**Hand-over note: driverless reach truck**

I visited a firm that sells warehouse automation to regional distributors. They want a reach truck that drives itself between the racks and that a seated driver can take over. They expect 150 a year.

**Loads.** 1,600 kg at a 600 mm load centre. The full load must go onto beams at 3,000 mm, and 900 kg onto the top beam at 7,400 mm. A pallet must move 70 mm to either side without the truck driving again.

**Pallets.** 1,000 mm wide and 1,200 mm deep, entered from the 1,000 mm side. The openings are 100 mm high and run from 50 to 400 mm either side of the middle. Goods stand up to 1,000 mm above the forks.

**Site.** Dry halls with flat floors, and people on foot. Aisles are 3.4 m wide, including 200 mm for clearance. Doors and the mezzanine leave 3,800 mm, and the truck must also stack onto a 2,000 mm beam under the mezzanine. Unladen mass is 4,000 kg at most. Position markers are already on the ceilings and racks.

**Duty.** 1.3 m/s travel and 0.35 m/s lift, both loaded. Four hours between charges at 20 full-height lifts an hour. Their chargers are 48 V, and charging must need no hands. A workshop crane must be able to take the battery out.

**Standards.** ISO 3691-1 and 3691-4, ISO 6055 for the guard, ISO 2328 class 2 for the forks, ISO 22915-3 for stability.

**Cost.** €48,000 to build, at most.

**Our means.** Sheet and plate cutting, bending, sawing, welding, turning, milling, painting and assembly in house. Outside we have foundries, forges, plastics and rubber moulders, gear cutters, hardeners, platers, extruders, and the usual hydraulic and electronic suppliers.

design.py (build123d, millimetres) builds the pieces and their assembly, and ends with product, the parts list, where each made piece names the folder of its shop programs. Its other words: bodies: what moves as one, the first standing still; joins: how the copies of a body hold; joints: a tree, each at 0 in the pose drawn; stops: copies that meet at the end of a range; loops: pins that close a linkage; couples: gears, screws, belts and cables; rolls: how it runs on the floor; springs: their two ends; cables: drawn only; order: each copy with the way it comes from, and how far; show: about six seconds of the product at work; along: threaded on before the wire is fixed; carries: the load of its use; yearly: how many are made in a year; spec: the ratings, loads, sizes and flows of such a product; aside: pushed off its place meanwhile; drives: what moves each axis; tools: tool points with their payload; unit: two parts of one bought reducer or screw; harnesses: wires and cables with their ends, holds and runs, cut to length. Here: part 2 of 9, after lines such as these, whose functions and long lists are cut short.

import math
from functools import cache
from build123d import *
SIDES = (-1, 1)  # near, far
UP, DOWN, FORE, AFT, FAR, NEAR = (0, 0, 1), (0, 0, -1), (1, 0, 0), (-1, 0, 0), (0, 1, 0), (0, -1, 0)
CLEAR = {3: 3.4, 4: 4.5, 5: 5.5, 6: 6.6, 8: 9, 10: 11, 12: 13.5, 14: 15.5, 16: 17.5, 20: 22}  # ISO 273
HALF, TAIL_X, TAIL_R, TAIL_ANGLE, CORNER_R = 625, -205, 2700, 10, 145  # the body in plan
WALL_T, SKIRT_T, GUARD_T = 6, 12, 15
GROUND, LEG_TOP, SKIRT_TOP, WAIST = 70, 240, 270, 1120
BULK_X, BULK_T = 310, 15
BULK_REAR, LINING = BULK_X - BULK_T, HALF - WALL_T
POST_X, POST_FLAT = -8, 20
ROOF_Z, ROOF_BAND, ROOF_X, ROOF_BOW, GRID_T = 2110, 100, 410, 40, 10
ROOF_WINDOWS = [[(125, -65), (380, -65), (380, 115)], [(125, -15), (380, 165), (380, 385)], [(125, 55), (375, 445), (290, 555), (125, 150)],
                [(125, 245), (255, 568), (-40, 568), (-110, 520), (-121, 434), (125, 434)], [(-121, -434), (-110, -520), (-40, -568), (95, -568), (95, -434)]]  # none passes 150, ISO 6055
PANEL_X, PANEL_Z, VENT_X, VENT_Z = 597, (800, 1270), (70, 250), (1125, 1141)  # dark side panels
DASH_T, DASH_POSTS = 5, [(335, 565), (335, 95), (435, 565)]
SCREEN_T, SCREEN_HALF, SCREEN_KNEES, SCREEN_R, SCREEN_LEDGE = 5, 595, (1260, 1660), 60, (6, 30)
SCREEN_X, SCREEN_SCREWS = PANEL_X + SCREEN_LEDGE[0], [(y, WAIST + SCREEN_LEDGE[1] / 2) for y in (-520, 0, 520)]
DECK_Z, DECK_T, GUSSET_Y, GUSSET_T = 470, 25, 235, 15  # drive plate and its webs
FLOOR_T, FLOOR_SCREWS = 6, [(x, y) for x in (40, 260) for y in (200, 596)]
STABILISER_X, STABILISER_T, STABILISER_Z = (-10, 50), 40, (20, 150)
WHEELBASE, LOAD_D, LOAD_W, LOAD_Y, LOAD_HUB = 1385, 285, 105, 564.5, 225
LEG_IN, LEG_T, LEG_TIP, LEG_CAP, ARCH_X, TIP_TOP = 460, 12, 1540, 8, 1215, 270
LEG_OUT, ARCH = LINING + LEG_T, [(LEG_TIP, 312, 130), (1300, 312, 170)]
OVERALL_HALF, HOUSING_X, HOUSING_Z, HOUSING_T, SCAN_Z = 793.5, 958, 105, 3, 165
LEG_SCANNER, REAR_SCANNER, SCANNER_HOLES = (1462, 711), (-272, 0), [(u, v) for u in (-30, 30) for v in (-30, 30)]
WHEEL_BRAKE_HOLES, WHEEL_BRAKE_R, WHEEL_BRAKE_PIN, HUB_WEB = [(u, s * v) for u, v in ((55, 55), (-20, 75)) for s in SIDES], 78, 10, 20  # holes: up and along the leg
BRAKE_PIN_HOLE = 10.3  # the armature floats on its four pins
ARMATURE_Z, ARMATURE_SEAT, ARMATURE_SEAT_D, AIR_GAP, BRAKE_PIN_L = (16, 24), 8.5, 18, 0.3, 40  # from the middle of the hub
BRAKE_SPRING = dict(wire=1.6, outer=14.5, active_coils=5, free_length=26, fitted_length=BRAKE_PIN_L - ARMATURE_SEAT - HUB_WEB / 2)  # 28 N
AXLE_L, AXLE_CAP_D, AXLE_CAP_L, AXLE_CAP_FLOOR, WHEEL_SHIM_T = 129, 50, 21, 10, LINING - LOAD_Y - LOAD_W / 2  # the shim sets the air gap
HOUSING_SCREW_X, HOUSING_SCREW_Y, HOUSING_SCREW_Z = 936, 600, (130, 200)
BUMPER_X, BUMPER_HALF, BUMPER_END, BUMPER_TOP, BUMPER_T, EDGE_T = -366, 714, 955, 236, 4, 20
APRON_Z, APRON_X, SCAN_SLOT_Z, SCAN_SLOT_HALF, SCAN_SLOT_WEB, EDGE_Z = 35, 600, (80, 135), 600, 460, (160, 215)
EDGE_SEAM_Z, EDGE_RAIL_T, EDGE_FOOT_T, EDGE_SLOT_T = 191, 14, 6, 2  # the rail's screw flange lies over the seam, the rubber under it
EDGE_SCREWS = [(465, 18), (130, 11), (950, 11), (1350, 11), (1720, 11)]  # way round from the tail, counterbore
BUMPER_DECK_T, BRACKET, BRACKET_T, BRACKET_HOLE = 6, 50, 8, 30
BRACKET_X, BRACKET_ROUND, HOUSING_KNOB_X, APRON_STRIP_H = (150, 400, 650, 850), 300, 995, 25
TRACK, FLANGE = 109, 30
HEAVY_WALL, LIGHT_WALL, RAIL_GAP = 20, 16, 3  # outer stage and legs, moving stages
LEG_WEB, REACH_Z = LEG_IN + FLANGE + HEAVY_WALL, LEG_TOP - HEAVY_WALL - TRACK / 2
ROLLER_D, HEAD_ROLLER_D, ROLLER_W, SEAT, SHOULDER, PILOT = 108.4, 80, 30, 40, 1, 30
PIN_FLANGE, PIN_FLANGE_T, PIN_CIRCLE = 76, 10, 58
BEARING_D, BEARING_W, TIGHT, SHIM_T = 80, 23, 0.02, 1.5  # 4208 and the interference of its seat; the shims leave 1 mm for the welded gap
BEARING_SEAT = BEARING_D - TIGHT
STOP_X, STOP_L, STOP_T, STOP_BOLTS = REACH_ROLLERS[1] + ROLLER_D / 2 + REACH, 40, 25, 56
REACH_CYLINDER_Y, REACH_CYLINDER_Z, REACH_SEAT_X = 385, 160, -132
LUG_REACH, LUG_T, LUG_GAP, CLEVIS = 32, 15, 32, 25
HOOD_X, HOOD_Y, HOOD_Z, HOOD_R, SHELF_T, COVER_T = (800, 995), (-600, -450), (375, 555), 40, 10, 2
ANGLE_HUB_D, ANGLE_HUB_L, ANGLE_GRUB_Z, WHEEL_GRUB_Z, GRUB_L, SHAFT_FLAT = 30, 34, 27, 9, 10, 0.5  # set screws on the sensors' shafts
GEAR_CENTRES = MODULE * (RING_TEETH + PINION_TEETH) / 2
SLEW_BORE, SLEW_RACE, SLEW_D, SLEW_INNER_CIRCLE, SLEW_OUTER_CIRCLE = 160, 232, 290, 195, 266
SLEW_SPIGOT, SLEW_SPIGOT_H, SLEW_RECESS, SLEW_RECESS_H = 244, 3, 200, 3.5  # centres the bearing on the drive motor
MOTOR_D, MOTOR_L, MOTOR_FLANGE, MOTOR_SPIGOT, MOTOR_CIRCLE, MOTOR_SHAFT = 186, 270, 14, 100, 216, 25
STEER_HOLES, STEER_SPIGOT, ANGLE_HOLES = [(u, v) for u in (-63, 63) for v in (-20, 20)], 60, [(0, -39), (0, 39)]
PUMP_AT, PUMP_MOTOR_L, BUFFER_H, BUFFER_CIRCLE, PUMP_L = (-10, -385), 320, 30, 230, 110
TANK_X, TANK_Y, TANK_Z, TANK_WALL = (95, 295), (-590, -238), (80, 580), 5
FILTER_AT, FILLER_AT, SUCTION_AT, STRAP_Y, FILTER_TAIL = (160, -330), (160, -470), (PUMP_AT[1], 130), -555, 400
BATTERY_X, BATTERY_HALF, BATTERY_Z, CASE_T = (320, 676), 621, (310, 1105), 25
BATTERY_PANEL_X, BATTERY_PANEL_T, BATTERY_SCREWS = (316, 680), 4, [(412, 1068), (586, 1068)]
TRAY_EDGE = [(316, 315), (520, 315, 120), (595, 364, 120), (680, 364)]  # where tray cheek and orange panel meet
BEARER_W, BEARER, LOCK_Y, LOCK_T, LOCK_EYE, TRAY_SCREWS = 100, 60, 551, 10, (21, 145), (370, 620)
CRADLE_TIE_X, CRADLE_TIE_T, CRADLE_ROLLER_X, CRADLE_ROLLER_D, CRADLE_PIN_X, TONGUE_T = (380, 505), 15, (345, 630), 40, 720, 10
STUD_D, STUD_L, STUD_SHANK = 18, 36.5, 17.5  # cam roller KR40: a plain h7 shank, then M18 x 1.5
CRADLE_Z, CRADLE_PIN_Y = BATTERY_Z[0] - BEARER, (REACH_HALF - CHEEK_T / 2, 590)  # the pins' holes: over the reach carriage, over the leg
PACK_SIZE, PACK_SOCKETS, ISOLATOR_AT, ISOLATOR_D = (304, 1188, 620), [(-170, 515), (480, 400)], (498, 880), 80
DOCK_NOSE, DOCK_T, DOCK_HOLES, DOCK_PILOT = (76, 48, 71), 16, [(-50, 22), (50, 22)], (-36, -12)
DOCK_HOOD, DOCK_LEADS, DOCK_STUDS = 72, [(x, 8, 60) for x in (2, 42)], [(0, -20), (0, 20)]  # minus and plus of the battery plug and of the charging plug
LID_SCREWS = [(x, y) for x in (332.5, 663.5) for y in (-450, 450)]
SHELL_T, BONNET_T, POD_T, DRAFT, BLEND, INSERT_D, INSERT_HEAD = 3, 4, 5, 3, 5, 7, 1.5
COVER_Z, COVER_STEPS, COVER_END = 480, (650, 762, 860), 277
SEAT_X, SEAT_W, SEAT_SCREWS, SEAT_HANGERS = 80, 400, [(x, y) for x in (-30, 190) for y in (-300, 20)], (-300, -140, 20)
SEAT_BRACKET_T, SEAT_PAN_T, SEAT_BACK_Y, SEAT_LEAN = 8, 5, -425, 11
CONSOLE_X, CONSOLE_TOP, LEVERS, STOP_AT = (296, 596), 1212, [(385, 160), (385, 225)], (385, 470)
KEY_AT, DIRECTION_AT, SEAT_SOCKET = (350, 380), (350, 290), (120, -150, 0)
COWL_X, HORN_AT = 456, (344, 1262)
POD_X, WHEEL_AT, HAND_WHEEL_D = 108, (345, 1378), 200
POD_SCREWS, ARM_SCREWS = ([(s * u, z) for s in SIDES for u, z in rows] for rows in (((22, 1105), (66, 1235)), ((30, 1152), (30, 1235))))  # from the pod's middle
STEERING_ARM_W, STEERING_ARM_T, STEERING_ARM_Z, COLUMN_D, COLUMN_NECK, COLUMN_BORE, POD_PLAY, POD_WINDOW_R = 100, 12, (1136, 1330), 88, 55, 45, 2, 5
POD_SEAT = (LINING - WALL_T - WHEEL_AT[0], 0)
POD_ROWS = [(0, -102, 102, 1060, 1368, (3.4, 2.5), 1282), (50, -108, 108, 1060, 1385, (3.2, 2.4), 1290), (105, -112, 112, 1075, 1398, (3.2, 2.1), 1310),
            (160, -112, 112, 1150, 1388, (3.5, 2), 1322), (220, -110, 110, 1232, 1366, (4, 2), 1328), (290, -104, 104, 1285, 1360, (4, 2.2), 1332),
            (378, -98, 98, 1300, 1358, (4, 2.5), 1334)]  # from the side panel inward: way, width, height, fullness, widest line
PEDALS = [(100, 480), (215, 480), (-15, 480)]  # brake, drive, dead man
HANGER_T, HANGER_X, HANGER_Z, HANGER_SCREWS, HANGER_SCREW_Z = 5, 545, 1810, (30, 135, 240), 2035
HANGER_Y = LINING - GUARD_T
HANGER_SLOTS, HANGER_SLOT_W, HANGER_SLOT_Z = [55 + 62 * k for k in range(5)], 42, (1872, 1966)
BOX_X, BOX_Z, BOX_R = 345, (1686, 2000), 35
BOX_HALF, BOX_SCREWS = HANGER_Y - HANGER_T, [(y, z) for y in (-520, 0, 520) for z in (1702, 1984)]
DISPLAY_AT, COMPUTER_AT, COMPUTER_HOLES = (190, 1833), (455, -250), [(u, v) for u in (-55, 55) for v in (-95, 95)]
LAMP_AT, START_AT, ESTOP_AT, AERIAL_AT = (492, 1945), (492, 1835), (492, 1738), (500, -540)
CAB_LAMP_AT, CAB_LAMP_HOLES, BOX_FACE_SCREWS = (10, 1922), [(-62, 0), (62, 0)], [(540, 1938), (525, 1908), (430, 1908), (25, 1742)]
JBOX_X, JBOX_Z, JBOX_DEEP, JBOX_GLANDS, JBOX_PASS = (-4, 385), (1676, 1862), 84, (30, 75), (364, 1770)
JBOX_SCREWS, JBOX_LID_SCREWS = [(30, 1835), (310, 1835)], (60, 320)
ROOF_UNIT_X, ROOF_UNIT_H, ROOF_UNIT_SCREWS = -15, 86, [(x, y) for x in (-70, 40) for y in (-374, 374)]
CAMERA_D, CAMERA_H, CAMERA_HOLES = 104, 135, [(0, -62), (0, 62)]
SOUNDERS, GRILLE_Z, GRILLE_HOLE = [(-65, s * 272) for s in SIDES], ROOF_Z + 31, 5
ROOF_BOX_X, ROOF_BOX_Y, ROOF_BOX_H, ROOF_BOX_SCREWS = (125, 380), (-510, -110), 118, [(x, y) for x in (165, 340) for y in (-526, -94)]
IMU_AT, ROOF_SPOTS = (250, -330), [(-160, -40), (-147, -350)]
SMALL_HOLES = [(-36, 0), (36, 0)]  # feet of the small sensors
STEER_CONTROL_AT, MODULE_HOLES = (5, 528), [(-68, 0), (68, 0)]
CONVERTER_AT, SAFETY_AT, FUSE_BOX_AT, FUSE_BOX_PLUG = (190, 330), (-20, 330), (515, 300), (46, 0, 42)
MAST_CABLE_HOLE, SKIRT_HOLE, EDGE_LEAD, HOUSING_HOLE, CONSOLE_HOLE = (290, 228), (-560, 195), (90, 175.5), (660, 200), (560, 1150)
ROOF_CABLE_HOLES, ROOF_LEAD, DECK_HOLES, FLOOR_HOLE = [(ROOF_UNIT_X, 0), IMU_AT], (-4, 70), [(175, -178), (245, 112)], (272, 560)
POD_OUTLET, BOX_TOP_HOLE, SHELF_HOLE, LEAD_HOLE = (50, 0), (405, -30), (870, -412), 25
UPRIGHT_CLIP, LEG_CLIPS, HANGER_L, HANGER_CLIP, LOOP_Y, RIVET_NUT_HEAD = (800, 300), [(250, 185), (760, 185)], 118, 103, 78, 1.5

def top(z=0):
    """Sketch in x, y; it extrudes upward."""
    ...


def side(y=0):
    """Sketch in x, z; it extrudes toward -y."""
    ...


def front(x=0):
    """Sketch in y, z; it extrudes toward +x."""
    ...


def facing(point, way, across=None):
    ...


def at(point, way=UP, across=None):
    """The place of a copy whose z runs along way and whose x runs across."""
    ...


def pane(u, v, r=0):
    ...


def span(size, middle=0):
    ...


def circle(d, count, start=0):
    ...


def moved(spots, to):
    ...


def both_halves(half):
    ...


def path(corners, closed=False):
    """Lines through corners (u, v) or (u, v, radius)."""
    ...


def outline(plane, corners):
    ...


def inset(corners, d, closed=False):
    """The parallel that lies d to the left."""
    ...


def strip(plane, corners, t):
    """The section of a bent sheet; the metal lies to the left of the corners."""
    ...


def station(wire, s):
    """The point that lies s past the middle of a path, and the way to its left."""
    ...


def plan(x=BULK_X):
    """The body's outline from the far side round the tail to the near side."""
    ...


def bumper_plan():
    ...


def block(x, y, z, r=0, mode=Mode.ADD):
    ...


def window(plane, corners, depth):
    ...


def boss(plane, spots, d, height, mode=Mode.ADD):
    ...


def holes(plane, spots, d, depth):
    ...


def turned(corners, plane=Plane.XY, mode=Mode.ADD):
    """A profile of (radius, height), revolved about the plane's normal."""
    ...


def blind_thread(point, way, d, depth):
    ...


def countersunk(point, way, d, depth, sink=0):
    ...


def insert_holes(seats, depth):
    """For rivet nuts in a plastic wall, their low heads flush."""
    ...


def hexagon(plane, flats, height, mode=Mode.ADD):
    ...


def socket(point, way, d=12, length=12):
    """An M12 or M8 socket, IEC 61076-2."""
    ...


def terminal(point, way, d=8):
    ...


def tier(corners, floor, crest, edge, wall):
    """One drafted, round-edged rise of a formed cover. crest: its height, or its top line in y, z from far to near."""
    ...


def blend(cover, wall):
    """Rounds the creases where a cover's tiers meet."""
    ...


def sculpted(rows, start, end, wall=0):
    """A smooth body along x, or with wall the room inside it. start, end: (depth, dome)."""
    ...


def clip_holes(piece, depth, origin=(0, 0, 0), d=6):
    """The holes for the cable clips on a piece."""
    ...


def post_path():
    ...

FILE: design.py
def hoop_path():
    return [(POST_X, -LINING), (ROOF_X, -LINING, 150), (ROOF_X + ROOF_BOW, 0, 6000), (ROOF_X, LINING, 150), (POST_X, LINING)]


def make_roof_hoop():
    with BuildPart() as hoop:
        extrude(strip(top(ROOF_Z - ROOF_BAND), hoop_path(), GUARD_T), ROOF_BAND)
        holes(side(LINING), [(x, HANGER_SCREW_Z) for x in HANGER_SCREWS], 8, 2 * LINING)
    return hoop.part


def make_roof_bow():
    x, y = post_path()[0][-1]
    with BuildPart() as bow:
        extrude(strip(top(ROOF_Z - ROOF_BAND), [(x, y), inset(plan(), WALL_T)[2], (x, -y)], GUARD_T), ROOF_BAND)
    return bow.part


def make_roof_grid():
    face = top(ROOF_Z - GRID_T)
    with BuildPart() as grid:
        extrude(outline(face, inset(plan(), WALL_T + GUARD_T)[1:-1] + inset(hoop_path(), GUARD_T)[1:-1]), GRID_T)
        for corners in ROOF_WINDOWS:
            window(face, [(x, y, 8) for x, y in corners], GRID_T)
        holes(face, ROOF_CABLE_HOLES, 44, GRID_T)
        holes(face, ROOF_UNIT_SCREWS + ROOF_BOX_SCREWS + moved(CAMERA_HOLES, (ROOF_UNIT_X, 0)) + moved(SMALL_HOLES, IMU_AT), 5, GRID_T)
        holes(face, [(x, y + v) for x, y in SOUNDERS for v, _ in SMALL_HOLES], 5, GRID_T)
        holes(face, SOUNDERS, 36, GRID_T)
        holes(face, ROOF_SPOTS, 8, GRID_T)
        holes(face, moved(ROOF_SPOTS, ROOF_LEAD), LEAD_HOLE, GRID_T)
        clip_holes("Roof grid", GRID_T)
    return grid.part


def side_panel():
    low, high = PANEL_Z
    extrude(outline(side(WALL_T / 2), [(POST_X, low), (BULK_REAR, low), (BULK_REAR, WAIST), (PANEL_X, WAIST), (PANEL_X, high + 10, 20), (POST_X, high - 10, 55)]), WALL_T)


def make_near_side_panel():
    with BuildPart() as panel:
        side_panel()
        for z in VENT_Z:
            window(side(WALL_T / 2), pane(VENT_X, span(9, z), 4), WALL_T)
        clip_holes("Near side panel", WALL_T, (0, WALL_T / 2 - LINING, 0))
    return panel.part


def make_far_side_panel():
    with BuildPart() as panel:
        side_panel()
        holes(side(WALL_T / 2), moved(POD_SCREWS, (POD_X, 0)), CLEAR[5], WALL_T)
        holes(side(WALL_T / 2), moved(ARM_SCREWS, (POD_X, 0)), CLEAR[8], WALL_T)
    return panel.part


def make_dash_plate():
    with BuildPart() as plate:
        block((BULK_REAR, PANEL_X), span(2 * (LINING - WALL_T)), (WAIST, WAIST + DASH_T))
    return plate.part


def make_screen_ledge():
    with BuildPart() as ledge:
        block((PANEL_X, SCREEN_X), span(2 * SCREEN_HALF), (WAIST, WAIST + SCREEN_LEDGE[1]))
        holes(front(PANEL_X), SCREEN_SCREWS, 6, SCREEN_LEDGE[0])
    return ledge.part


def make_mast_screen():
    low, high = SCREEN_KNEES
    with BuildPart() as screen:  # keeps the driver's hands out of the mast, ISO 3691-1
        extrude(strip(side(SCREEN_HALF), [(HANGER_X, BOX_Z[0] + 34), (HANGER_X, high, SCREEN_R), (SCREEN_X, low, SCREEN_R - SCREEN_T), (SCREEN_X, WAIST)], SCREEN_T), 2 * SCREEN_HALF)
        holes(front(SCREEN_X), SCREEN_SCREWS, 8, SCREEN_T)
        holes(front(HANGER_X), BOX_SCREWS[::2], 5.5, SCREEN_T)
    return screen.part


def make_console_post():
    height = CONSOLE_TOP - SHELL_T - WAIST - DASH_T
    with BuildPart() as post:
        boss(top(), [(0, 0)], 15, height)
        blind_thread((0, 0, height), DOWN, 6, 14)
    return post.part


def make_drive_plate():
    face = top(DECK_Z - DECK_T)
    with BuildPart() as plate:
        extrude(outline(face, [(BULK_REAR, GUSSET_Y), (TAIL_X + 20, GUSSET_Y), (TAIL_X, 0, 2600), (TAIL_X + 20, -GUSSET_Y, 40), (-115, -530, 40), (TANK_X[0] - 5, -530, 20), (TANK_X[0] - 5, -GUSSET_Y), (BULK_REAR, -GUSSET_Y)]), DECK_T)
        holes(face, [(0, 0)], MOTOR_SPIGOT, DECK_T)
        holes(face, [(0, -GEAR_CENTRES), (GEAR_CENTRES, 0)], STEER_SPIGOT, DECK_T)
        holes(face, [PUMP_AT], 170, DECK_T)
        window(face, pane((PUMP_AT[0], TANK_X[0]), span(100, PUMP_AT[1])), DECK_T)  # passes the tank's suction hose
        holes(face, DECK_HOLES, 56, DECK_T)
        holes(face, circle(SLEW_OUTER_CIRCLE, 8, 22.5), CLEAR[10], DECK_T)
        holes(face, circle(MOTOR_CIRCLE, 4, 45) + moved(circle(BUFFER_CIRCLE, 3, 60), PUMP_AT), 8, DECK_T)
        holes(face, moved(STEER_HOLES, (0, -GEAR_CENTRES)) + [s for s in FLOOR_SCREWS if s[1] < GUSSET_Y], 6, DECK_T)
        holes(face, moved(ANGLE_HOLES, (GEAR_CENTRES, 0)), 5, DECK_T)
        turned(pane((SLEW_RECESS / 2, SLEW_SPIGOT / 2), (0, SLEW_RECESS_H)), face, Mode.SUBTRACT)
    return plate.part


def drive_web():
    tail = TAIL_X + TAIL_R - math.sqrt((TAIL_R - WALL_T - SKIRT_T) ** 2 - GUSSET_Y**2)
    extrude(outline(side(GUSSET_T / 2), pane((tail, BULK_REAR), (110, DECK_Z - DECK_T))), GUSSET_T)


def make_near_web():
    with BuildPart() as web:
        drive_web()
        window(side(GUSSET_T / 2), pane((-40, 230), (170, 390), 40), GUSSET_T)
    return web.part


def make_far_web():
    with BuildPart() as web:
        drive_web()
        window(side(GUSSET_T / 2), pane((190, 275), (382, 428), 15), GUSSET_T)
        holes(side(GUSSET_T / 2), moved(MODULE_HOLES, CONVERTER_AT) + moved(MODULE_HOLES, SAFETY_AT), 6, GUSSET_T)
    return web.part


def make_cylinder_seat():
    with BuildPart() as seat:
        extrude(outline(front(REACH_SEAT_X - 20), pane((GUSSET_Y, 431), span(90, REACH_CYLINDER_Z))), 20)
    return seat.part


def make_cylinder_rib():
    with BuildPart() as rib:  # leads the reach cylinder's force into the skirt
        block((TAIL_X, REACH_SEAT_X + 22), (GUSSET_Y, 450), (0, GUSSET_T))
        boss(top(), [(TAIL_X + TAIL_R, 0)], 2 * (TAIL_R - WALL_T - SKIRT_T), GUSSET_T, Mode.INTERSECT)
    return rib.part


def make_stabiliser():
    with BuildPart() as pad:  # meets the floor before the truck can tip sideways
        block(STABILISER_X, span(STABILISER_T), STABILISER_Z)
    return pad.part


def make_cylinder_lug():
    with BuildPart() as lug:
        extrude(outline(top(-LUG_T / 2), [(-LUG_REACH, -28), (28, -28, 27), (28, 28, 27), (-LUG_REACH, 28)]), LUG_T)
        holes(top(-LUG_T / 2), [(0, 0)], CLEVIS, LUG_T)
    return lug.part


def make_tank_shelf():
    with BuildPart() as shelf:
        block((TANK_X[0] - 45, BULK_REAR), (SKIRT_T - LINING, TANK_Y[1]), (GROUND, TANK_Z[0]))
        holes(top(GROUND), [(TANK_X[0] - 24, STRAP_Y)], 8, 10)
    return shelf.part


def make_floor_ledge():
    with BuildPart() as ledge:
        block((15, 285), (LINING - 35, LINING), (DECK_Z - 15, DECK_Z))
        holes(top(DECK_Z), [s for s in FLOOR_SCREWS if s[1] > GUSSET_Y], 6, -15)
    return ledge.part


def floor_outline():
    return [(BULK_REAR - 2, 150), (BULK_REAR - 2, LINING - 8), (POST_X + 2, LINING - 8), (POST_X + 2, HANGER_Y - 2), (-116, HANGER_Y - 2, 120), (-138, 480), (-153, 478), (-178, 320), (-192, 150)]


def make_floor_plate():
    with BuildPart() as plate:
        extrude(outline(top(), floor_outline()), FLOOR_T)
        for x, y in FLOOR_SCREWS:
            countersunk((x, y, FLOOR_T), DOWN, 6, FLOOR_T)
        for spot in PEDALS:
            holes(top(), moved(SMALL_HOLES, spot), 5, FLOOR_T)
        holes(top(), PEDALS, 24, FLOOR_T)
        holes(top(), [FLOOR_HOLE], 30, FLOOR_T)
    return plate.part


def make_floor_mat():
    with BuildPart() as mat:
        extrude(outline(top(), floor_outline()), 5)
        for x, y in PEDALS:
            window(top(), pane(span(94, x), span(154, y), 8), 5)
        holes(top(), [FLOOR_HOLE], 30, 5)
    return mat.part


# Legs


def rail(wall, low, high):
    """Rolled channel, upright, its back on y = 0 and open toward +y."""
    w, deep = TRACK / 2 + wall, wall + FLANGE
    extrude(outline(top(low), [(-w, 0), (w, 0), (w, deep), (TRACK / 2, deep), (TRACK / 2, wall), (-TRACK / 2, wall), (-TRACK / 2, deep), (-w, deep)]), high - low)


def leg_rail(s):
    with BuildPart() as leg:
        rail(HEAVY_WALL, BULK_X, LEG_TIP)
        holes(side(HEAVY_WALL), [(s * (LOAD_D / 2 - REACH_Z), WHEELBASE)], AXLE_CAP_D, HEAVY_WALL)
        holes(side(HEAVY_WALL), [(x, STOP_X + STOP_L / 2) for x in span(STOP_BOLTS)], 12, HEAVY_WALL)
    return leg.part


def make_near_leg_rail():
    return leg_rail(-1)


def make_far_leg_rail():
    return leg_rail(1)


def make_leg_plate():
    face, low, axle = side(LEG_T / 2), 2 * REACH_Z - LEG_TOP, (WHEELBASE, LOAD_D / 2)
    with BuildPart() as plate:
        extrude(outline(face, [(POST_X, low), (LEG_TIP, low, 15), *ARCH, (ARCH_X + 1, LEG_TOP + LEG_CAP), (ARCH_X + 1, LEG_TOP), (POST_X, LEG_TOP)]), LEG_T)
        holes(face, [axle], SEAT, LEG_T)
        holes(face, moved(circle(PIN_CIRCLE, 4, 45), axle), 8, LEG_T)
        holes(face, moved([(v, u) for u, v in WHEEL_BRAKE_HOLES], axle), CLEAR[8], LEG_T)
        holes(face, moved([(0, WHEEL_BRAKE_R)], axle), 16, LEG_T)  # the brake's plug
        holes(face, [(HOUSING_SCREW_X, z) for z in HOUSING_SCREW_Z] + LEG_CLIPS, 6, LEG_T)
    return plate.part


def make_leg_cap():
    with BuildPart() as cap:
        block((BULK_X, ARCH_X), (LEG_IN + 10, HALF), span(LEG_CAP))
        holes(top(-LEG_CAP / 2), [(CRADLE_PIN_X, CRADLE_PIN_Y[1])], 12.5, LEG_CAP)
    return cap.part


def make_wheel_arch():
    width = LINING - LEG_WEB
    with BuildPart() as arch:
        extrude(strip(side(width / 2), [(LEG_TIP, HOUSING_Z), *ARCH, (ARCH_X + 1, LEG_TOP + LEG_CAP)], WALL_T), width)
        holes(front(LEG_TIP), [(s * (HOUSING_SCREW_Y - LOAD_Y), z) for s in SIDES for z in HOUSING_SCREW_Z[:1]], 6, -WALL_T)
    return arch.part


def stud_seats(s):
    return [facing((x, s * (BATTERY_HALF - BEARER_W), LEG_TOP + LEG_CAP + CRADLE_ROLLER_D / 2), (0, s, 0)) for x in CRADLE_ROLLER_X]


def battery_bearer(s):
    """A side of the battery's cradle, which rolls on the legs. Two pins lock it to them; set in the inner holes, they hitch it to the reach carriage,
    which draws the battery out from under the dash to a crane. The pack's isolator is opened first, so that its plugs part dead,
    and the truck runs from the service inlet."""
    with BuildPart() as bearer:
        block((BULK_X + 1, BATTERY_X[1] + 1), span(BEARER_W, s * (BATTERY_HALF - BEARER_W / 2)), (CRADLE_Z, BATTERY_Z[0]))
        for y in span(30, s * LOCK_Y):
            blind_thread((BATTERY_X[1] + 1, y, CRADLE_Z + BEARER / 2), AFT, 10, 20)
        for x in TRAY_SCREWS:
            blind_thread((x, s * BATTERY_HALF, CRADLE_Z + BEARER / 2), (0, -s, 0), 8, 15)
        for seat in stud_seats(s):  # reamed H7 for the shank, and tapped only behind it
            holes(seat, [(0, 0)], STUD_D, STUD_SHANK + 1)
            blind_thread(seat.offset(STUD_SHANK + 1).origin, (0, s, 0), STUD_D, STUD_L - STUD_SHANK + 2)
    return bearer.part


def make_near_bearer():
    return battery_bearer(-1)


def make_far_bearer():
    return battery_bearer(1)


def make_cradle_tie():
    end, guide, high = BATTERY_HALF - BEARER_W, LEG_IN + 9, BATTERY_Z[0]
    half = [(end, high), (end, CRADLE_Z), (guide, CRADLE_Z), (guide, LEG_TOP + 2), (guide - 30, LEG_TOP + 2), (guide - 70, high - 40)]
    with BuildPart() as plate:  # its two lugs run between the leg caps
        extrude(outline(front(), [*half, *((-y, z) for y, z in reversed(half))]), CRADLE_TIE_T)
    return plate.part


def make_cradle_tongue():
    with BuildPart() as tongue:
        block((BATTERY_X[1] + 1, CRADLE_PIN_X + 17), (CRADLE_PIN_Y[0] - 14.5, BATTERY_HALF - 6), span(TONGUE_T))
        holes(top(-TONGUE_T / 2), [(CRADLE_PIN_X, y) for y in CRADLE_PIN_Y], 12.5, TONGUE_T)
    return tongue.part


def make_cradle_pin():
    with BuildPart() as pin:
        turned([(0, -36), (5, -36), (6, -35), (6, 0), (12, 0), (12, 22, 4), (0, 22)])
    return pin.part


def make_cradle_stud():
    r = STUD_D / 2
    with BuildPart() as stud:
        turned([(0, -STUD_L), (r, -STUD_L), (r, -STUD_SHANK), (r - 1, -STUD_SHANK), (r - 0.009, 1 - STUD_SHANK), (r - 0.009, 0), (16, 0), (16, 0.7), (12, 0.7), (12, 21.5), (0, 21.5)])
        hexagon(top(21.5), 8, -6, Mode.SUBTRACT)
    return stud.part


def make_tray_cheek():
    low = LEG_TOP + LEG_CAP
    with BuildPart() as cheek:
        extrude(outline(side(BATTERY_PANEL_T / 2), [*TRAY_EDGE, (BATTERY_PANEL_X[1], low), (BATTERY_PANEL_X[0], low)]), BATTERY_PANEL_T)
        holes(side(BATTERY_PANEL_T / 2), [(x, CRADLE_Z + BEARER / 2) for x in TRAY_SCREWS], CLEAR[8], BATTERY_PANEL_T)
    return cheek.part


def make_bumper_bracket():
    with BuildPart() as bracket:  # rolled angle
        extrude(outline(top(-30), [(0, 0), (BRACKET, 0), (BRACKET, BRACKET_T), (BRACKET_T, BRACKET_T), (BRACKET_T, BRACKET), (0, BRACKET)]), 60)
        holes(side(BRACKET_T), [(BRACKET_HOLE, 0)], 8, BRACKET_T)
    return bracket.part


def make_reach_stop():
    with BuildPart() as stop:  # lies wholly inside the leg's channel and meets the front roller
        block(span(STOP_L), span(100), (0, STOP_T))
        for y in span(STOP_BOLTS):
            countersunk((0, y, STOP_T), DOWN, 12, STOP_T)
    return stop.part


def wheel_hub_half():
    return [(36, 29.5), (BEARING_SEAT / 2, 29.5), (BEARING_SEAT / 2, LOAD_W / 2 - 1), (BEARING_D / 2 + 1, LOAD_W / 2), *hub_pocket(LOAD_W / 2),
            (LOAD_HUB / 2 - 2, LOAD_W / 2), (LOAD_HUB / 2, LOAD_W / 2 - 2)]


def hub_pocket(z):
    """The cast hollow between boss and rim, up to the height z."""
    return [(62 - (z - 10) / 12, z), (62, 10, 6), (94, 10, 6), (94 + (z - 10) / 12, z)]


def brake_pin_spots():
    return circle(2 * WHEEL_BRAKE_R, 4, 45)


def make_load_wheel_hub():
    with BuildPart() as hub:
        turned(both_halves(wheel_hub_half()))
        holes(top(-HUB_WEB / 2), brake_pin_spots(), BRAKE_PIN_HOLE, HUB_WEB)
        holes(top(ARMATURE_SEAT), brake_pin_spots(), ARMATURE_SEAT_D, HUB_WEB)  # the released armature rests on these spot faces
    return hub.part


def make_wheel_brake_magnet():
    face = LINING - LOAD_Y
    with BuildPart() as magnet:  # stands on the leg plate, in the hub's hollow
        turned(pane(span(28, WHEEL_BRAKE_R), (ARMATURE_Z[1] + AIR_GAP, face)))
        holes(top(face), WHEEL_BRAKE_HOLES, 8, -14)
        holes(top(face), [(WHEEL_BRAKE_R, 0)], 16, -12)
        socket((WHEEL_BRAKE_R, 0, face - 12), UP, 8)
    return magnet.part


def make_wheel_brake_disc():
    with BuildPart() as disc:  # the armature: its four pins slide in the hub's web, and their springs draw it off the magnet
        turned(pane(span(28, WHEEL_BRAKE_R), ARMATURE_Z))
        boss(top(ARMATURE_SEAT), brake_pin_spots(), ARMATURE_SEAT_D - 2, ARMATURE_Z[0] - ARMATURE_SEAT)
        holes(top(ARMATURE_SEAT), brake_pin_spots(), 8, ARMATURE_Z[1] - ARMATURE_SEAT)
    return disc.part


def make_brake_pin():
    r = WHEEL_BRAKE_PIN / 2 - 0.025
    with BuildPart() as screw:  # shoulder screw ISO 7379, from its shoulder
        turned([(0, -13), (3.5, -13), (4, -12.5), (4, 0), (r, 0), (r, BRAKE_PIN_L), (8, BRAKE_PIN_L), (8, BRAKE_PIN_L + 7, 0.8), (0, BRAKE_PIN_L + 7)])
        hexagon(top(BRAKE_PIN_L + 7), 5, -4, Mode.SUBTRACT)
    return screw.part


def make_brake_spring():
    return ring(BRAKE_SPRING["outer"] - 2 * BRAKE_SPRING["wire"], BRAKE_SPRING["outer"], BRAKE_SPRING["fitted_length"])


def pin_outline(length, end=None, d=SEAT):
    """end: the profile beyond the shank, where it is not plain."""
    r = d / 2 - 0.01
    end = end or [(r, length - 1), (r - 1, length), (0, length)]
    return [(PIN_FLANGE / 2 - 1, -PIN_FLANGE_T), (PIN_FLANGE / 2, 1 - PIN_FLANGE_T), (PIN_FLANGE / 2, 0), (r, 0), *end, (end[-1][0], -PIN_FLANGE_T)]


def flanged_pin(length, end=None, d=SEAT):
    with BuildPart() as pin:
        turned(pin_outline(length, end, d))
        holes(top(), circle(PIN_CIRCLE, 4, 45), CLEAR[8], -PIN_FLANGE_T)
    return pin.part


def make_load_axle():
    with BuildPart() as axle:  # its two bores are reamed in line in the welded leg
        add(flanged_pin(AXLE_L))
        blind_thread((0, 0, AXLE_L), DOWN, 12, 24)
    return axle.part


def make_axle_cap():
    r, bore, floor = AXLE_CAP_D / 2 - 0.02, SEAT / 2 + 0.01, -AXLE_CAP_FLOOR
    with BuildPart() as cap:  # slides in the leg rail's bore and clamps bearings, spacer and shim to the leg plate, which carries the brake's magnet
        turned([(0, floor), (bore, floor), (bore, 0.5 - AXLE_CAP_L), (bore + 0.5, -AXLE_CAP_L), (r - 0.5, -AXLE_CAP_L), (r, 0.5 - AXLE_CAP_L), (r, -0.5), (r - 0.5, 0), (0, 0)])
        countersunk((0, 0, 0), DOWN, 12, AXLE_CAP_FLOOR)
    return cap.part


def make_axle_spacer():
    with BuildPart() as spacer:
        turned(pane((20.5, 25), span(LOAD_W - 2 * BEARING_W)))
    return spacer.part


def housing_path():
    nose = LEG_TIP + HOUSING_T
    return [(nose, HOUSING_SCREW_Y - 16), (nose, OVERALL_HALF, 78), (1410, OVERALL_HALF, 78), (1365, BUMPER_HALF, 60), (HOUSING_X, BUMPER_HALF, 30),
            (HOUSING_X, LEG_OUT + HOUSING_T, HOUSING_T), (HOUSING_SCREW_X - 14, LEG_OUT + HOUSING_T)]


def make_far_leg_housing():
    with BuildPart() as wall:
        extrude(strip(top(HOUSING_Z), housing_path(), HOUSING_T), TIP_TOP - HOUSING_Z)
        block((1300, LEG_TIP + 10), (LEG_OUT + 15, OVERALL_HALF + 5), (0, SCAN_Z), mode=Mode.SUBTRACT)  # the scanner looks out here
        block((HOUSING_SCREW_X - 20, HOUSING_X + 10), (LEG_OUT, LEG_OUT + 12), (BUMPER_TOP - 12, TIP_TOP), mode=Mode.SUBTRACT)  # the foot passes under the bumper
        holes(side(LEG_OUT + HOUSING_T), [(HOUSING_SCREW_X, z) for z in HOUSING_SCREW_Z], CLEAR[6], HOUSING_T)
        holes(front(LEG_TIP), [(HOUSING_SCREW_Y, HOUSING_SCREW_Z[0])], CLEAR[6], HOUSING_T)
        holes(front(HOUSING_X), [HOUSING_HOLE], LEAD_HOLE, HOUSING_T)
    return wall.part


def make_near_leg_housing():
    with BuildPart() as wall:
        mirror(make_far_leg_housing(), Plane.XZ)
    return wall.part


def leg_scanner(s):
    """Its blind sector lies over the truck, between aft and inboard."""
    return at((LEG_SCANNER[0], s * LEG_SCANNER[1], TIP_TOP), DOWN, (-1, -s, 0))


def make_housing_lid():
    with BuildPart() as lid:
        extrude(outline(top(-HOUSING_T / 2), [(LEG_TIP + HOUSING_T, LEG_OUT), *housing_path()[1:-2], (HOUSING_X, LEG_OUT)]), HOUSING_T)
        holes(top(-HOUSING_T / 2), [tuple((leg_scanner(1) * Pos(u, v)).position)[:2] for u, v in SCANNER_HOLES], CLEAR[5], HOUSING_T)
        holes(top(-HOUSING_T / 2), [(HOUSING_KNOB_X, LEG_OUT + BRACKET_HOLE)], CLEAR[8], HOUSING_T)
    return lid.part

# Bumper


def make_bumper_deck():
    face, step = top(BUMPER_TOP - BUMPER_DECK_T), POST_X - 3
    inner = [(BUMPER_END, LEG_OUT + 1), (step, LEG_OUT + 1), *inset(plan(step), WALL_T - 1), (step, -LEG_OUT - 1), (BUMPER_END, -LEG_OUT - 1)]
    with BuildPart() as deck:
        extrude(outline(face, bumper_plan() + inner[::-1]), BUMPER_DECK_T)
        holes(face, [tuple(point + out * BRACKET_HOLE)[:2] for point, out in bracket_seats()], CLEAR[8], BUMPER_DECK_T)
        holes(face, moved(SCANNER_HOLES, REAR_SCANNER), CLEAR[5], BUMPER_DECK_T)
        clip_holes("Bumper deck", BUMPER_DECK_T)
    return deck.part


def bracket_seats():
    """Where the bumper's brackets are welded on, and the way outward."""
    lift = Vector(0, 0, BUMPER_TOP - BUMPER_DECK_T)
    tail = [station(path(inset(plan(), WALL_T)), -s * BRACKET_ROUND) for s in SIDES]
    return [(Vector(x, s * LEG_OUT) + lift, Vector(0, s)) for s in SIDES for x in BRACKET_X] + [(point + lift, -inward) for point, inward in tail]


def bumper_stretch(start, stop):
    """In plan, the field between two ways round from the tail."""
    ends = [station(path(bumper_plan()), s) for s in (start, stop)]
    return [tuple(point + inward * d)[:2] for (point, inward), ways in zip(ends, ((20, -200), (-200, 20))) for d in ways]


def make_bumper_band():
    inner, outer = span(16, SCAN_SLOT_WEB)
    with BuildPart() as band:
        extrude(strip(top(APRON_Z), bumper_plan(), BUMPER_T), BUMPER_TOP - BUMPER_DECK_T - APRON_Z)
        window(side(BUMPER_HALF), [(APRON_X - 60, APRON_Z), (APRON_X, HOUSING_Z, 40), (BUMPER_END, HOUSING_Z), (BUMPER_END, APRON_Z)], 2 * BUMPER_HALF)
        for stretch in ((-SCAN_SLOT_HALF, -outer), (-inner, inner), (outer, SCAN_SLOT_HALF)):  # the rear scanner looks out here
            window(top(SCAN_SLOT_Z[0]), bumper_stretch(*stretch), SCAN_SLOT_Z[1] - SCAN_SLOT_Z[0])
        holes(side(BUMPER_HALF), [EDGE_LEAD], 20, 40)
        for seat, _ in edge_seats():
            holes(seat.offset(1), [(0, 0)], 5, -BUMPER_T - 2)
    return band.part


def make_apron_strip():
    with BuildPart() as rib:  # stiffens the band under the scanner's slot
        extrude(strip(top(APRON_Z), bumper_plan(), -BUMPER_T), APRON_STRIP_H)
        extrude(outline(top(APRON_Z), bumper_stretch(-SCAN_SLOT_HALF, SCAN_SLOT_HALF)), APRON_STRIP_H, mode=Mode.INTERSECT)
    return rib.part


def edge_seats():
    """Where the screws pass through the carrier rail's flange into the band, and their counterbores."""
    spots = [(*station(path(bumper_plan()), s * way), d) for way, d in EDGE_SCREWS for s in SIDES]
    return [(facing(point + (0, 0, (EDGE_SEAM_Z + EDGE_Z[1]) / 2), tuple(-inward), UP), d) for point, inward, d in spots]


def edge_profile(outer):
    """Rail or rubber, swept round the band: the dovetail that they share, then their own corners as (way out, height)."""
    low, high = EDGE_Z[0], EDGE_SEAM_Z
    dovetail = [(EDGE_FOOT_T, low), (EDGE_FOOT_T, low + 7), (EDGE_SLOT_T, low + 4), (EDGE_SLOT_T, high - 4), (EDGE_FOOT_T, high - 7), (EDGE_FOOT_T, high)]
    sweep(outline(front(BUMPER_END), [(BUMPER_HALF - EDGE_T + u, *rest) for u, *rest in dovetail + outer]), path(bumper_plan()))


def make_edge_rail():
    with BuildPart() as carrier:
        edge_profile([(EDGE_RAIL_T, EDGE_SEAM_Z), (EDGE_RAIL_T, EDGE_Z[1], 2), (0, EDGE_Z[1]), (0, EDGE_Z[0])])
        for seat, d in edge_seats():
            holes(seat.offset(-1), [(0, 0)], CLEAR[5], EDGE_T)
            holes(seat.offset(EDGE_FOOT_T), [(0, 0)], d, EDGE_T)
        holes(side(BUMPER_HALF), [EDGE_LEAD], 12, 2 * EDGE_T)
    return carrier.part


def make_contact_edge():
    with BuildPart() as edge:  # held by its foot alone; its sealed switching chamber is pierced nowhere
        edge_profile([(EDGE_T, EDGE_SEAM_Z - 2, 7), (EDGE_T, EDGE_Z[0] + 2, 7)])
    return edge.part


# Battery


def make_battery_floor():
    with BuildPart() as plate:
        block(BATTERY_X, span(2 * BATTERY_HALF), (BATTERY_Z[0], BATTERY_Z[0] + CASE_T))
    return plate.part


def battery_wall(x):
    extrude(outline(front(x), pane(span(2 * (BATTERY_HALF - CASE_T)), (BATTERY_Z[0] + CASE_T, BATTERY_Z[1]))), CASE_T)
    for _, y in LID_SCREWS[:2]:
        blind_thread((x + CASE_T / 2, y, BATTERY_Z[1]), DOWN, 8, 16)


def make_battery_back():
    with BuildPart() as wall:
        battery_wall(BATTERY_X[0])
        for y, z in PACK_SOCKETS:
            window(front(BATTERY_X[0]), pane(span(84, y), span(56, z), 13), CASE_T)
    return wall.part


def make_battery_front():
    with BuildPart() as wall:
        battery_wall(BATTERY_X[1] - CASE_T)
    return wall.part


def make_battery_end():
    with BuildPart() as end:
        extrude(outline(side(CASE_T / 2), pane(BATTERY_X, (BATTERY_Z[0] + CASE_T, BATTERY_Z[1]))), CASE_T)
        holes(side(CASE_T / 2), BATTERY_SCREWS, 10, CASE_T)
        holes(side(CASE_T / 2), [(sum(BATTERY_X) / 2, BATTERY_Z[1] - 60)], 45, CASE_T)  # for the crane hook
        holes(side(CASE_T / 2), [ISOLATOR_AT], ISOLATOR_D, CASE_T)
    return end.part


def make_battery_lid():
    with BuildPart() as lid:
        block(BATTERY_X, span(2 * BATTERY_HALF - 2), (0, 3), 4)
        holes(top(), LID_SCREWS, CLEAR[8], 3)
    return lid.part


def make_near_battery_panel():
    edge = [(x, z + 3, *r) for x, z, *r in TRAY_EDGE]
    with BuildPart() as panel:
        extrude(outline(side(BATTERY_PANEL_T / 2), [*edge, (BATTERY_PANEL_X[1], WAIST - 4, 22), (BATTERY_PANEL_X[0], WAIST - 4, 12)]), BATTERY_PANEL_T)
        holes(side(BATTERY_PANEL_T / 2), BATTERY_SCREWS, CLEAR[10], BATTERY_PANEL_T)
    return panel.part


def make_far_battery_panel():
    with BuildPart() as panel:
        add(make_near_battery_panel())
        holes(side(BATTERY_PANEL_T / 2), [ISOLATOR_AT], ISOLATOR_D, BATTERY_PANEL_T)  # a hand reaches the pack's isolator here
    return panel.part


def make_battery_lock():
    with BuildPart() as lock:
        block(span(BEARER), (-18, 163), (0, LOCK_T), 8)
        holes(top(), [(x, 0) for x in span(30)], CLEAR[10], LOCK_T)
        holes(top(), [LOCK_EYE], 6, LOCK_T)  # takes the reach encoder's wire
    return lock.part


def make_battery_pack():
    deep, wide, high = PACK_SIZE
    with BuildPart() as pack:
        block(span(deep), span(wide), (0, high), 10)
        block(span(200), span(400), (high, high + 70), 10)  # battery management
        for y, z in PACK_SOCKETS:  # they meet the plugs as the cradle rolls home
            window(front(-deep / 2), pane(span(DOCK_NOSE[0] + 1, y), span(DOCK_NOSE[1] + 1, z - BATTERY_Z[0] - CASE_T), 8), 24)
        level = ISOLATOR_AT[1] - BATTERY_Z[0] - CASE_T
        holes(side(wide / 2), [(0, level)], ISOLATOR_D, 24)
        window(side(wide / 2 - 24), pane(span(10), span(10, level)), 25)
    return pack.part


def make_isolator_knob():
    with BuildPart() as knob:
        boss(top(), [(0, 0)], 60, 6)
        block(span(14), span(58), (6, 23), 5)
        block(span(10), span(10), (-25, 0))
    return knob.part


def dock_plug():
    wide, high, deep = DOCK_NOSE
    block(span(120), span(70), (0, DOCK_T), 8)
    block(span(wide), span(high), (-deep, 0), 8)
    holes(top(), DOCK_HOLES, CLEAR[6], DOCK_T)


def make_battery_plug():
    (first, face, _), (last, _, _) = DOCK_LEADS
    with BuildPart() as plug:
        dock_plug()
        block((first - 16, last + 16), (face - 38, face), (DOCK_T, DOCK_HOOD), 4)
        socket((*DOCK_PILOT, DOCK_T), UP)
    return plug.part


def make_charging_plug():
    with BuildPart() as plug:
        dock_plug()
        for x, y in DOCK_STUDS:
            terminal((x, y, DOCK_T), UP)
    return plug.part


# Driver's place


@cache
def motor_cover_body(wall):
    *_, corner, end = inset(plan(400), WALL_T + GUARD_T + 3)
    low, middle, high = COVER_STEPS
    with BuildPart() as cover:
        add(tier([(400, 88, 45), (-180, 88, 45), (-180, -230, 1400), (corner[0], corner[1], 200), (400, end[1], 45)], COVER_Z,
                 [(200, low), (-60, low, 250), (-400, high - 6, 120), (-700, high - 6)], 14, wall))
        add(tier(pane((-136, 365), (-380, 148), 45), COVER_Z, middle, 14, wall))
        add(tier(pane((-131, 360), (-440, 112), 45), COVER_Z, high, 14, wall))
        blend(cover, wall)
    return cover.part


def make_motor_cover():
    with BuildPart() as cover:
        add(motor_cover_body(0))
        add(motor_cover_body(BONNET_T), mode=Mode.SUBTRACT)
        block((TAIL_X, COVER_END), span(2 * HALF), (COVER_Z, WAIST), mode=Mode.INTERSECT)
        holes(top(COVER_STEPS[2]), SEAT_SCREWS, CLEAR[8], -BONNET_T)
    return cover.part


def make_seat_bracket():
    low = COVER_STEPS[2] - BONNET_T - SEAT_BRACKET_T
    with BuildPart() as bracket:
        extrude(strip(side(50), [(-70, low), (BULK_REAR, low, 18), (BULK_REAR, low + 80)], SEAT_BRACKET_T), 380)
        holes(top(low), SEAT_SCREWS, 8, SEAT_BRACKET_T)
        holes(front(BULK_REAR), [(y, COVER_STEPS[2] + 45) for y in SEAT_HANGERS], CLEAR[10], -SEAT_BRACKET_T)
    return bracket.part


def make_seat_pan():
    lean, z = math.radians(SEAT_LEAN), COVER_STEPS[2]
    with BuildPart() as pan:
        extrude(strip(front(SEAT_X - 135), [(SEAT_BACK_Y - 420 * math.sin(lean), z + 420 * math.cos(lean)), (SEAT_BACK_Y, z, 50), (60, z)], SEAT_PAN_T), 270)
        holes(top(z), SEAT_SCREWS, CLEAR[8], SEAT_PAN_T)
    return pan.part


def make_seat_cushion():
    w = SEAT_W / 2
    rows = [(-345, 10 - w, w - 10, -25, 90, (6, 6), 35), (-240, -w, w, -25, 84, (6, 6), 35), (-110, -w, w, -25, 100, (6, 6), 38),
            (10, -w, w, -25, 120, (5, 6), 42), (108, 8 - w, w - 8, -25, 108, (5, 6), 42)]
    with BuildPart() as cushion:
        add(sculpted(rows, (20, False), (32, False)))
        split(bisect_by=Plane.XY)
        holes(top(), [(y, SEAT_X - x) for x, y in SEAT_SCREWS], 20, 6)  # over the screw heads
        socket(SEAT_SOCKET, DOWN, 8)  # of the seat switch
    return cushion.part


def make_back_cushion():
    w = SEAT_W / 2
    rows = [(45, 18 - w, w - 18, -25, 72, (6, 6), 25), (170, 10 - w, w - 10, -25, 118, (5, 6), 38), (290, 14 - w, w - 14, -25, 122, (5, 6), 38),
            (390, 30 - w, w - 30, -25, 92, (5, 6), 30), (495, 48 - w, w - 48, -25, 70, (4, 6), 24)]
    with BuildPart() as cushion:
        add(sculpted(rows, (20, False), (32, False)))
        split(bisect_by=Plane.XY)
    return cushion.part


@cache
def console_body(wall):
    floor, half = WAIST + DASH_T, LINING - WALL_T - 1
    with BuildPart() as console:
        add(tier(pane(CONSOLE_X, (-half, half), 30), floor, CONSOLE_TOP, 12, wall))
        add(tier(pane((CONSOLE_X[0] + 22, CONSOLE_X[1] - 20), (20 - half, 55), 60), floor, [(120, 1225), (-330, 1440, 750), (-700, 1310)], 36, wall))  # armrest
        add(tier(pane((COWL_X, CONSOLE_X[1] - 20), (75, half - 20), 45), floor, [(700, 1300), (430, 1345, 900), (0, 1240)], 24, wall))  # instrument cowl
        blend(console, wall)
    return console.part


def horn_seat():
    """On the drafted face of the instrument cowl."""
    lean = math.radians(DRAFT)
    return facing((COWL_X + (HORN_AT[1] - WAIST - DASH_T + 15) * math.tan(lean), *HORN_AT), (-math.cos(lean), 0, math.sin(lean)))


def make_console():
    with BuildPart() as console:
        add(console_body(0))
        add(console_body(SHELL_T), mode=Mode.SUBTRACT)
        split(bisect_by=top(WAIST + DASH_T + 0.5))
        holes(top(CONSOLE_TOP), DASH_POSTS, CLEAR[6], -SHELL_T)
        holes(top(CONSOLE_TOP), [*LEVERS, STOP_AT, KEY_AT, DIRECTION_AT], 22.3, -SHELL_T)  # IEC 60947-5-1
        holes(horn_seat(), [(0, 0)], 22.3, -SHELL_T - 1)
        holes(front(CONSOLE_X[0]), [CONSOLE_HOLE], 20, 10)
    return console.part


@cache
def pod_body(wall):
    with BuildPart() as body:
        add(sculpted(POD_ROWS, (24, False), (60, True), wall))
        turned([(0, -38), (54 - wall, -38), (50 - wall, -wall, 6 - wall), (0, -wall)], Plane((*POD_SEAT, WHEEL_AT[1])))  # seat of the steering sensor
        fillet([edge for edge in body.faces().filter_by(GeomType.CONE).edges() if edge.geom_type == GeomType.BSPLINE], 3 + wall)
    return body.part


def pod_window():
    """The opening by which the pod slides over the arm."""
    return span(STEERING_ARM_W + 2 * POD_PLAY), (STEERING_ARM_Z[0] - POD_PLAY, STEERING_ARM_Z[1] + POD_PLAY)


def make_steering_pod():
    with BuildPart() as pod:  # a cover only: the arm inside it carries the hand wheel
        add(pod_body(0))
        add(pod_body(POD_T), mode=Mode.SUBTRACT)
        holes(top(WHEEL_AT[1]), [POD_SEAT], COLUMN_NECK + 1, -POD_T)
        holes(top(WHEEL_AT[1]), moved(SMALL_HOLES, POD_SEAT), CLEAR[6], -POD_T)
        window(front(), pane(*pod_window(), POD_WINDOW_R), POD_T + 1)
        insert_holes([facing((0, u, z), AFT) for u, z in POD_SCREWS], POD_T + 2)
        holes(top(1050), [POD_OUTLET], 24, 50)
    return pod.part


def make_steering_arm():
    (low, high), t = STEERING_ARM_Z, STEERING_ARM_T
    with BuildPart() as arm:  # 70 MPa when the driver hauls on the wheel with 500 N
        extrude(strip(side(STEERING_ARM_W / 2), [(POD_SEAT[0] + COLUMN_D / 2, high), (0, high, 3 * t), (0, low)], t), STEERING_ARM_W)
        holes(front(), ARM_SCREWS, 8, t)
        holes(top(high), moved(SMALL_HOLES, POD_SEAT), 5, -t)
        holes(top(high), [POD_SEAT], LEAD_HOLE, -t)
    return arm.part


def make_steering_column():
    foot, shoulder, bore, neck = STEERING_ARM_Z[1] - WHEEL_AT[1], -POD_T, COLUMN_BORE / 2, COLUMN_NECK / 2
    with BuildPart() as column:  # the sensor's flange bears on its neck, and the pod lies on its shoulder
        turned([(bore, foot), (COLUMN_D / 2, foot), (COLUMN_D / 2, shoulder), (neck, shoulder), (neck, -0.5), (neck - 0.5, 0), (bore + 0.5, 0), (bore, -0.5)])
        holes(top(), SMALL_HOLES, CLEAR[5], foot)
    return column.part


def make_hand_wheel():
    r = HAND_WHEEL_D / 2 - 11
    with BuildPart() as wheel:
        turned(pane(span(22, r), span(22, 26), 8))
        turned([(6, 0), (24, 0), (36, 20), (36, 33, 6), (0, 33), (0, 18), (6, 18)])
        with PolarLocations(r / 2 + 10, 3), Locations((0, 0, 25.5)):
            Box(r - 20, 26, 4)
        turned([(0, 34), (2.5, 34), (2.5, 37), (7, 38), (7, 42), (17, 50, 6), (17, 66, 10), (0, 66)], Plane((-r, 0, 0)))
        holes(front(), [(0, WHEEL_GRUB_Z)], 5, 36)
    return wheel.part


def make_steering_sensor():
    with BuildPart() as case:
        turned([(0, -30), (22, -30), (22, 0), (44, 0), (44, 4), (6.05, 4), (6.05, -16), (0, -16)])
        holes(top(), SMALL_HOLES, CLEAR[5], 4)
    return case.part


def make_steering_sensor_shaft():
    with BuildPart() as shaft:
        turned([(0, -16), (5.99, -16), (5.99, 28), (0, 28)])
        window(top(10), pane((6 - SHAFT_FLAT, 12), span(12)), 18)
    return shaft.part


def panel_body(collar, behind):
    """A device for a 22 mm panel hole, IEC 60947-5-1."""
    turned([(0, -behind), (10, -behind), (10, -14), (11, -14), (11, 0), (14.7, 0), (14.7, collar, 1.5), (0, collar)])


def make_lever_base():
    with BuildPart() as base:
        panel_body(4, 30)
    return base.part


def make_lever_stick():
    with BuildPart() as stick:
        turned([(0, 4), (19, 4), (19, 10), (12, 14), (15, 18), (9, 23), (11, 27), (5, 33), (5, 60), (10, 64), (10, 72, 4), (0, 72)])
    return stick.part


def make_panel_nut():
    with BuildPart() as nut:
        turned(pane((11, 14.5), (0, 6)))
        holes(top(), circle(30, 8), 3, 6)
    return nut.part


def make_pedal_base():
    with BuildPart() as base:
        block(span(90), span(150), (0, 4), 8)
        block(span(50), (-70, -40), (4, 20))
        boss(front(-28), [(-62, 12)], 6, 56)
        holes(top(), SMALL_HOLES, CLEAR[5], 4)
        socket((0, 0, 0), DOWN)
    return base.part


def make_pedal_treadle():
    with BuildPart() as treadle:
        extrude(outline(front(-27), [(-70, 20), (-40, 20), (75, 52, 3), (72, 62, 3), (-70, 26)]), 54)
        for x in span(52.1):
            block(span(1.9, x), (-70, -50), (6, 20))
        holes(front(-27), [(-62, 12)], 6.1, 54)
    return treadle.part


# Automation boxes


def hanger():
    face, high = side(HANGER_T / 2), ROOF_Z - ROOF_BAND - 6
    extrude(outline(face, [(POST_X + 2, HANGER_Z), (BOX_X - 12, HANGER_Z, 8), (BOX_X - 12, BOX_Z[0] - 5, 8), (HANGER_X + 3, BOX_Z[0] - 5, 8), (HANGER_X + 3, high, 8),
                           (262, high), (262, HANGER_SCREW_Z + 20, 8), (POST_X + 2, HANGER_SCREW_Z + 20)]), HANGER_T)
    for x in HANGER_SLOTS:
        window(face, pane(span(HANGER_SLOT_W, x), HANGER_SLOT_Z, 16), HANGER_T)
    holes(face, [(x, HANGER_SCREW_Z) for x in HANGER_SCREWS], CLEAR[8], HANGER_T)


def make_far_hanger():
    with BuildPart() as plate:
        hanger()
    return plate.part


def make_near_hanger():
    with BuildPart() as plate:
        hanger()
        holes(side(HANGER_T / 2), [LAMP_AT, START_AT, ESTOP_AT], 22.3, HANGER_T)  # IEC 60947-5-1
        holes(side(HANGER_T / 2), JBOX_SCREWS, 5, HANGER_T)
        window(side(HANGER_T / 2), pane(span(24, JBOX_PASS[0]), span(70, JBOX_PASS[1]), 10), HANGER_T)
    return plate.part


def make_computer_box():
    (low, high), lip = BOX_Z, HANGER_X - COVER_T
    with BuildPart() as box:
        extrude(strip(side(BOX_HALF), [(lip, high - 26), (lip, high, 4), (BOX_X, high, BOX_R), (BOX_X, low, BOX_R), (lip, low, 4), (lip, low + 26)], COVER_T), 2 * BOX_HALF)
        window(front(BOX_X), pane(span(138, DISPLAY_AT[0]), span(108, DISPLAY_AT[1]), 2), COVER_T)
        holes(front(BOX_X), [(y, DISPLAY_AT[1]) for y in span(152, DISPLAY_AT[0])], 3.2, COVER_T)
        holes(front(BOX_X), moved(CAB_LAMP_HOLES, CAB_LAMP_AT) + BOX_FACE_SCREWS, 3.2, COVER_T)
        holes(front(BOX_X), [CAB_LAMP_AT], 16, COVER_T)
        holes(front(lip), BOX_SCREWS, 3.2, -COVER_T)
        holes(top(low), moved(COMPUTER_HOLES, COMPUTER_AT), CLEAR[5], COVER_T)
        holes(top(low), [AERIAL_AT], 22.3, COVER_T)
        holes(top(high), [BOX_TOP_HOLE], 40, -COVER_T)
    return box.part


def make_computer_cover():
    with BuildPart() as cover:
        extrude(outline(front(), pane(span(2 * BOX_HALF - 8), (BOX_Z[0] + 2, BOX_Z[1] - 2), 4)), COVER_T)
        holes(front(), BOX_SCREWS, CLEAR[4], COVER_T)
        for k in range(12):
            window(front(), pane(span(6, COMPUTER_AT[1] + 18 * (k - 5.5)), (BOX_Z[0] + 50, BOX_Z[1] - 50), 2.5), COVER_T)
    return cover.part
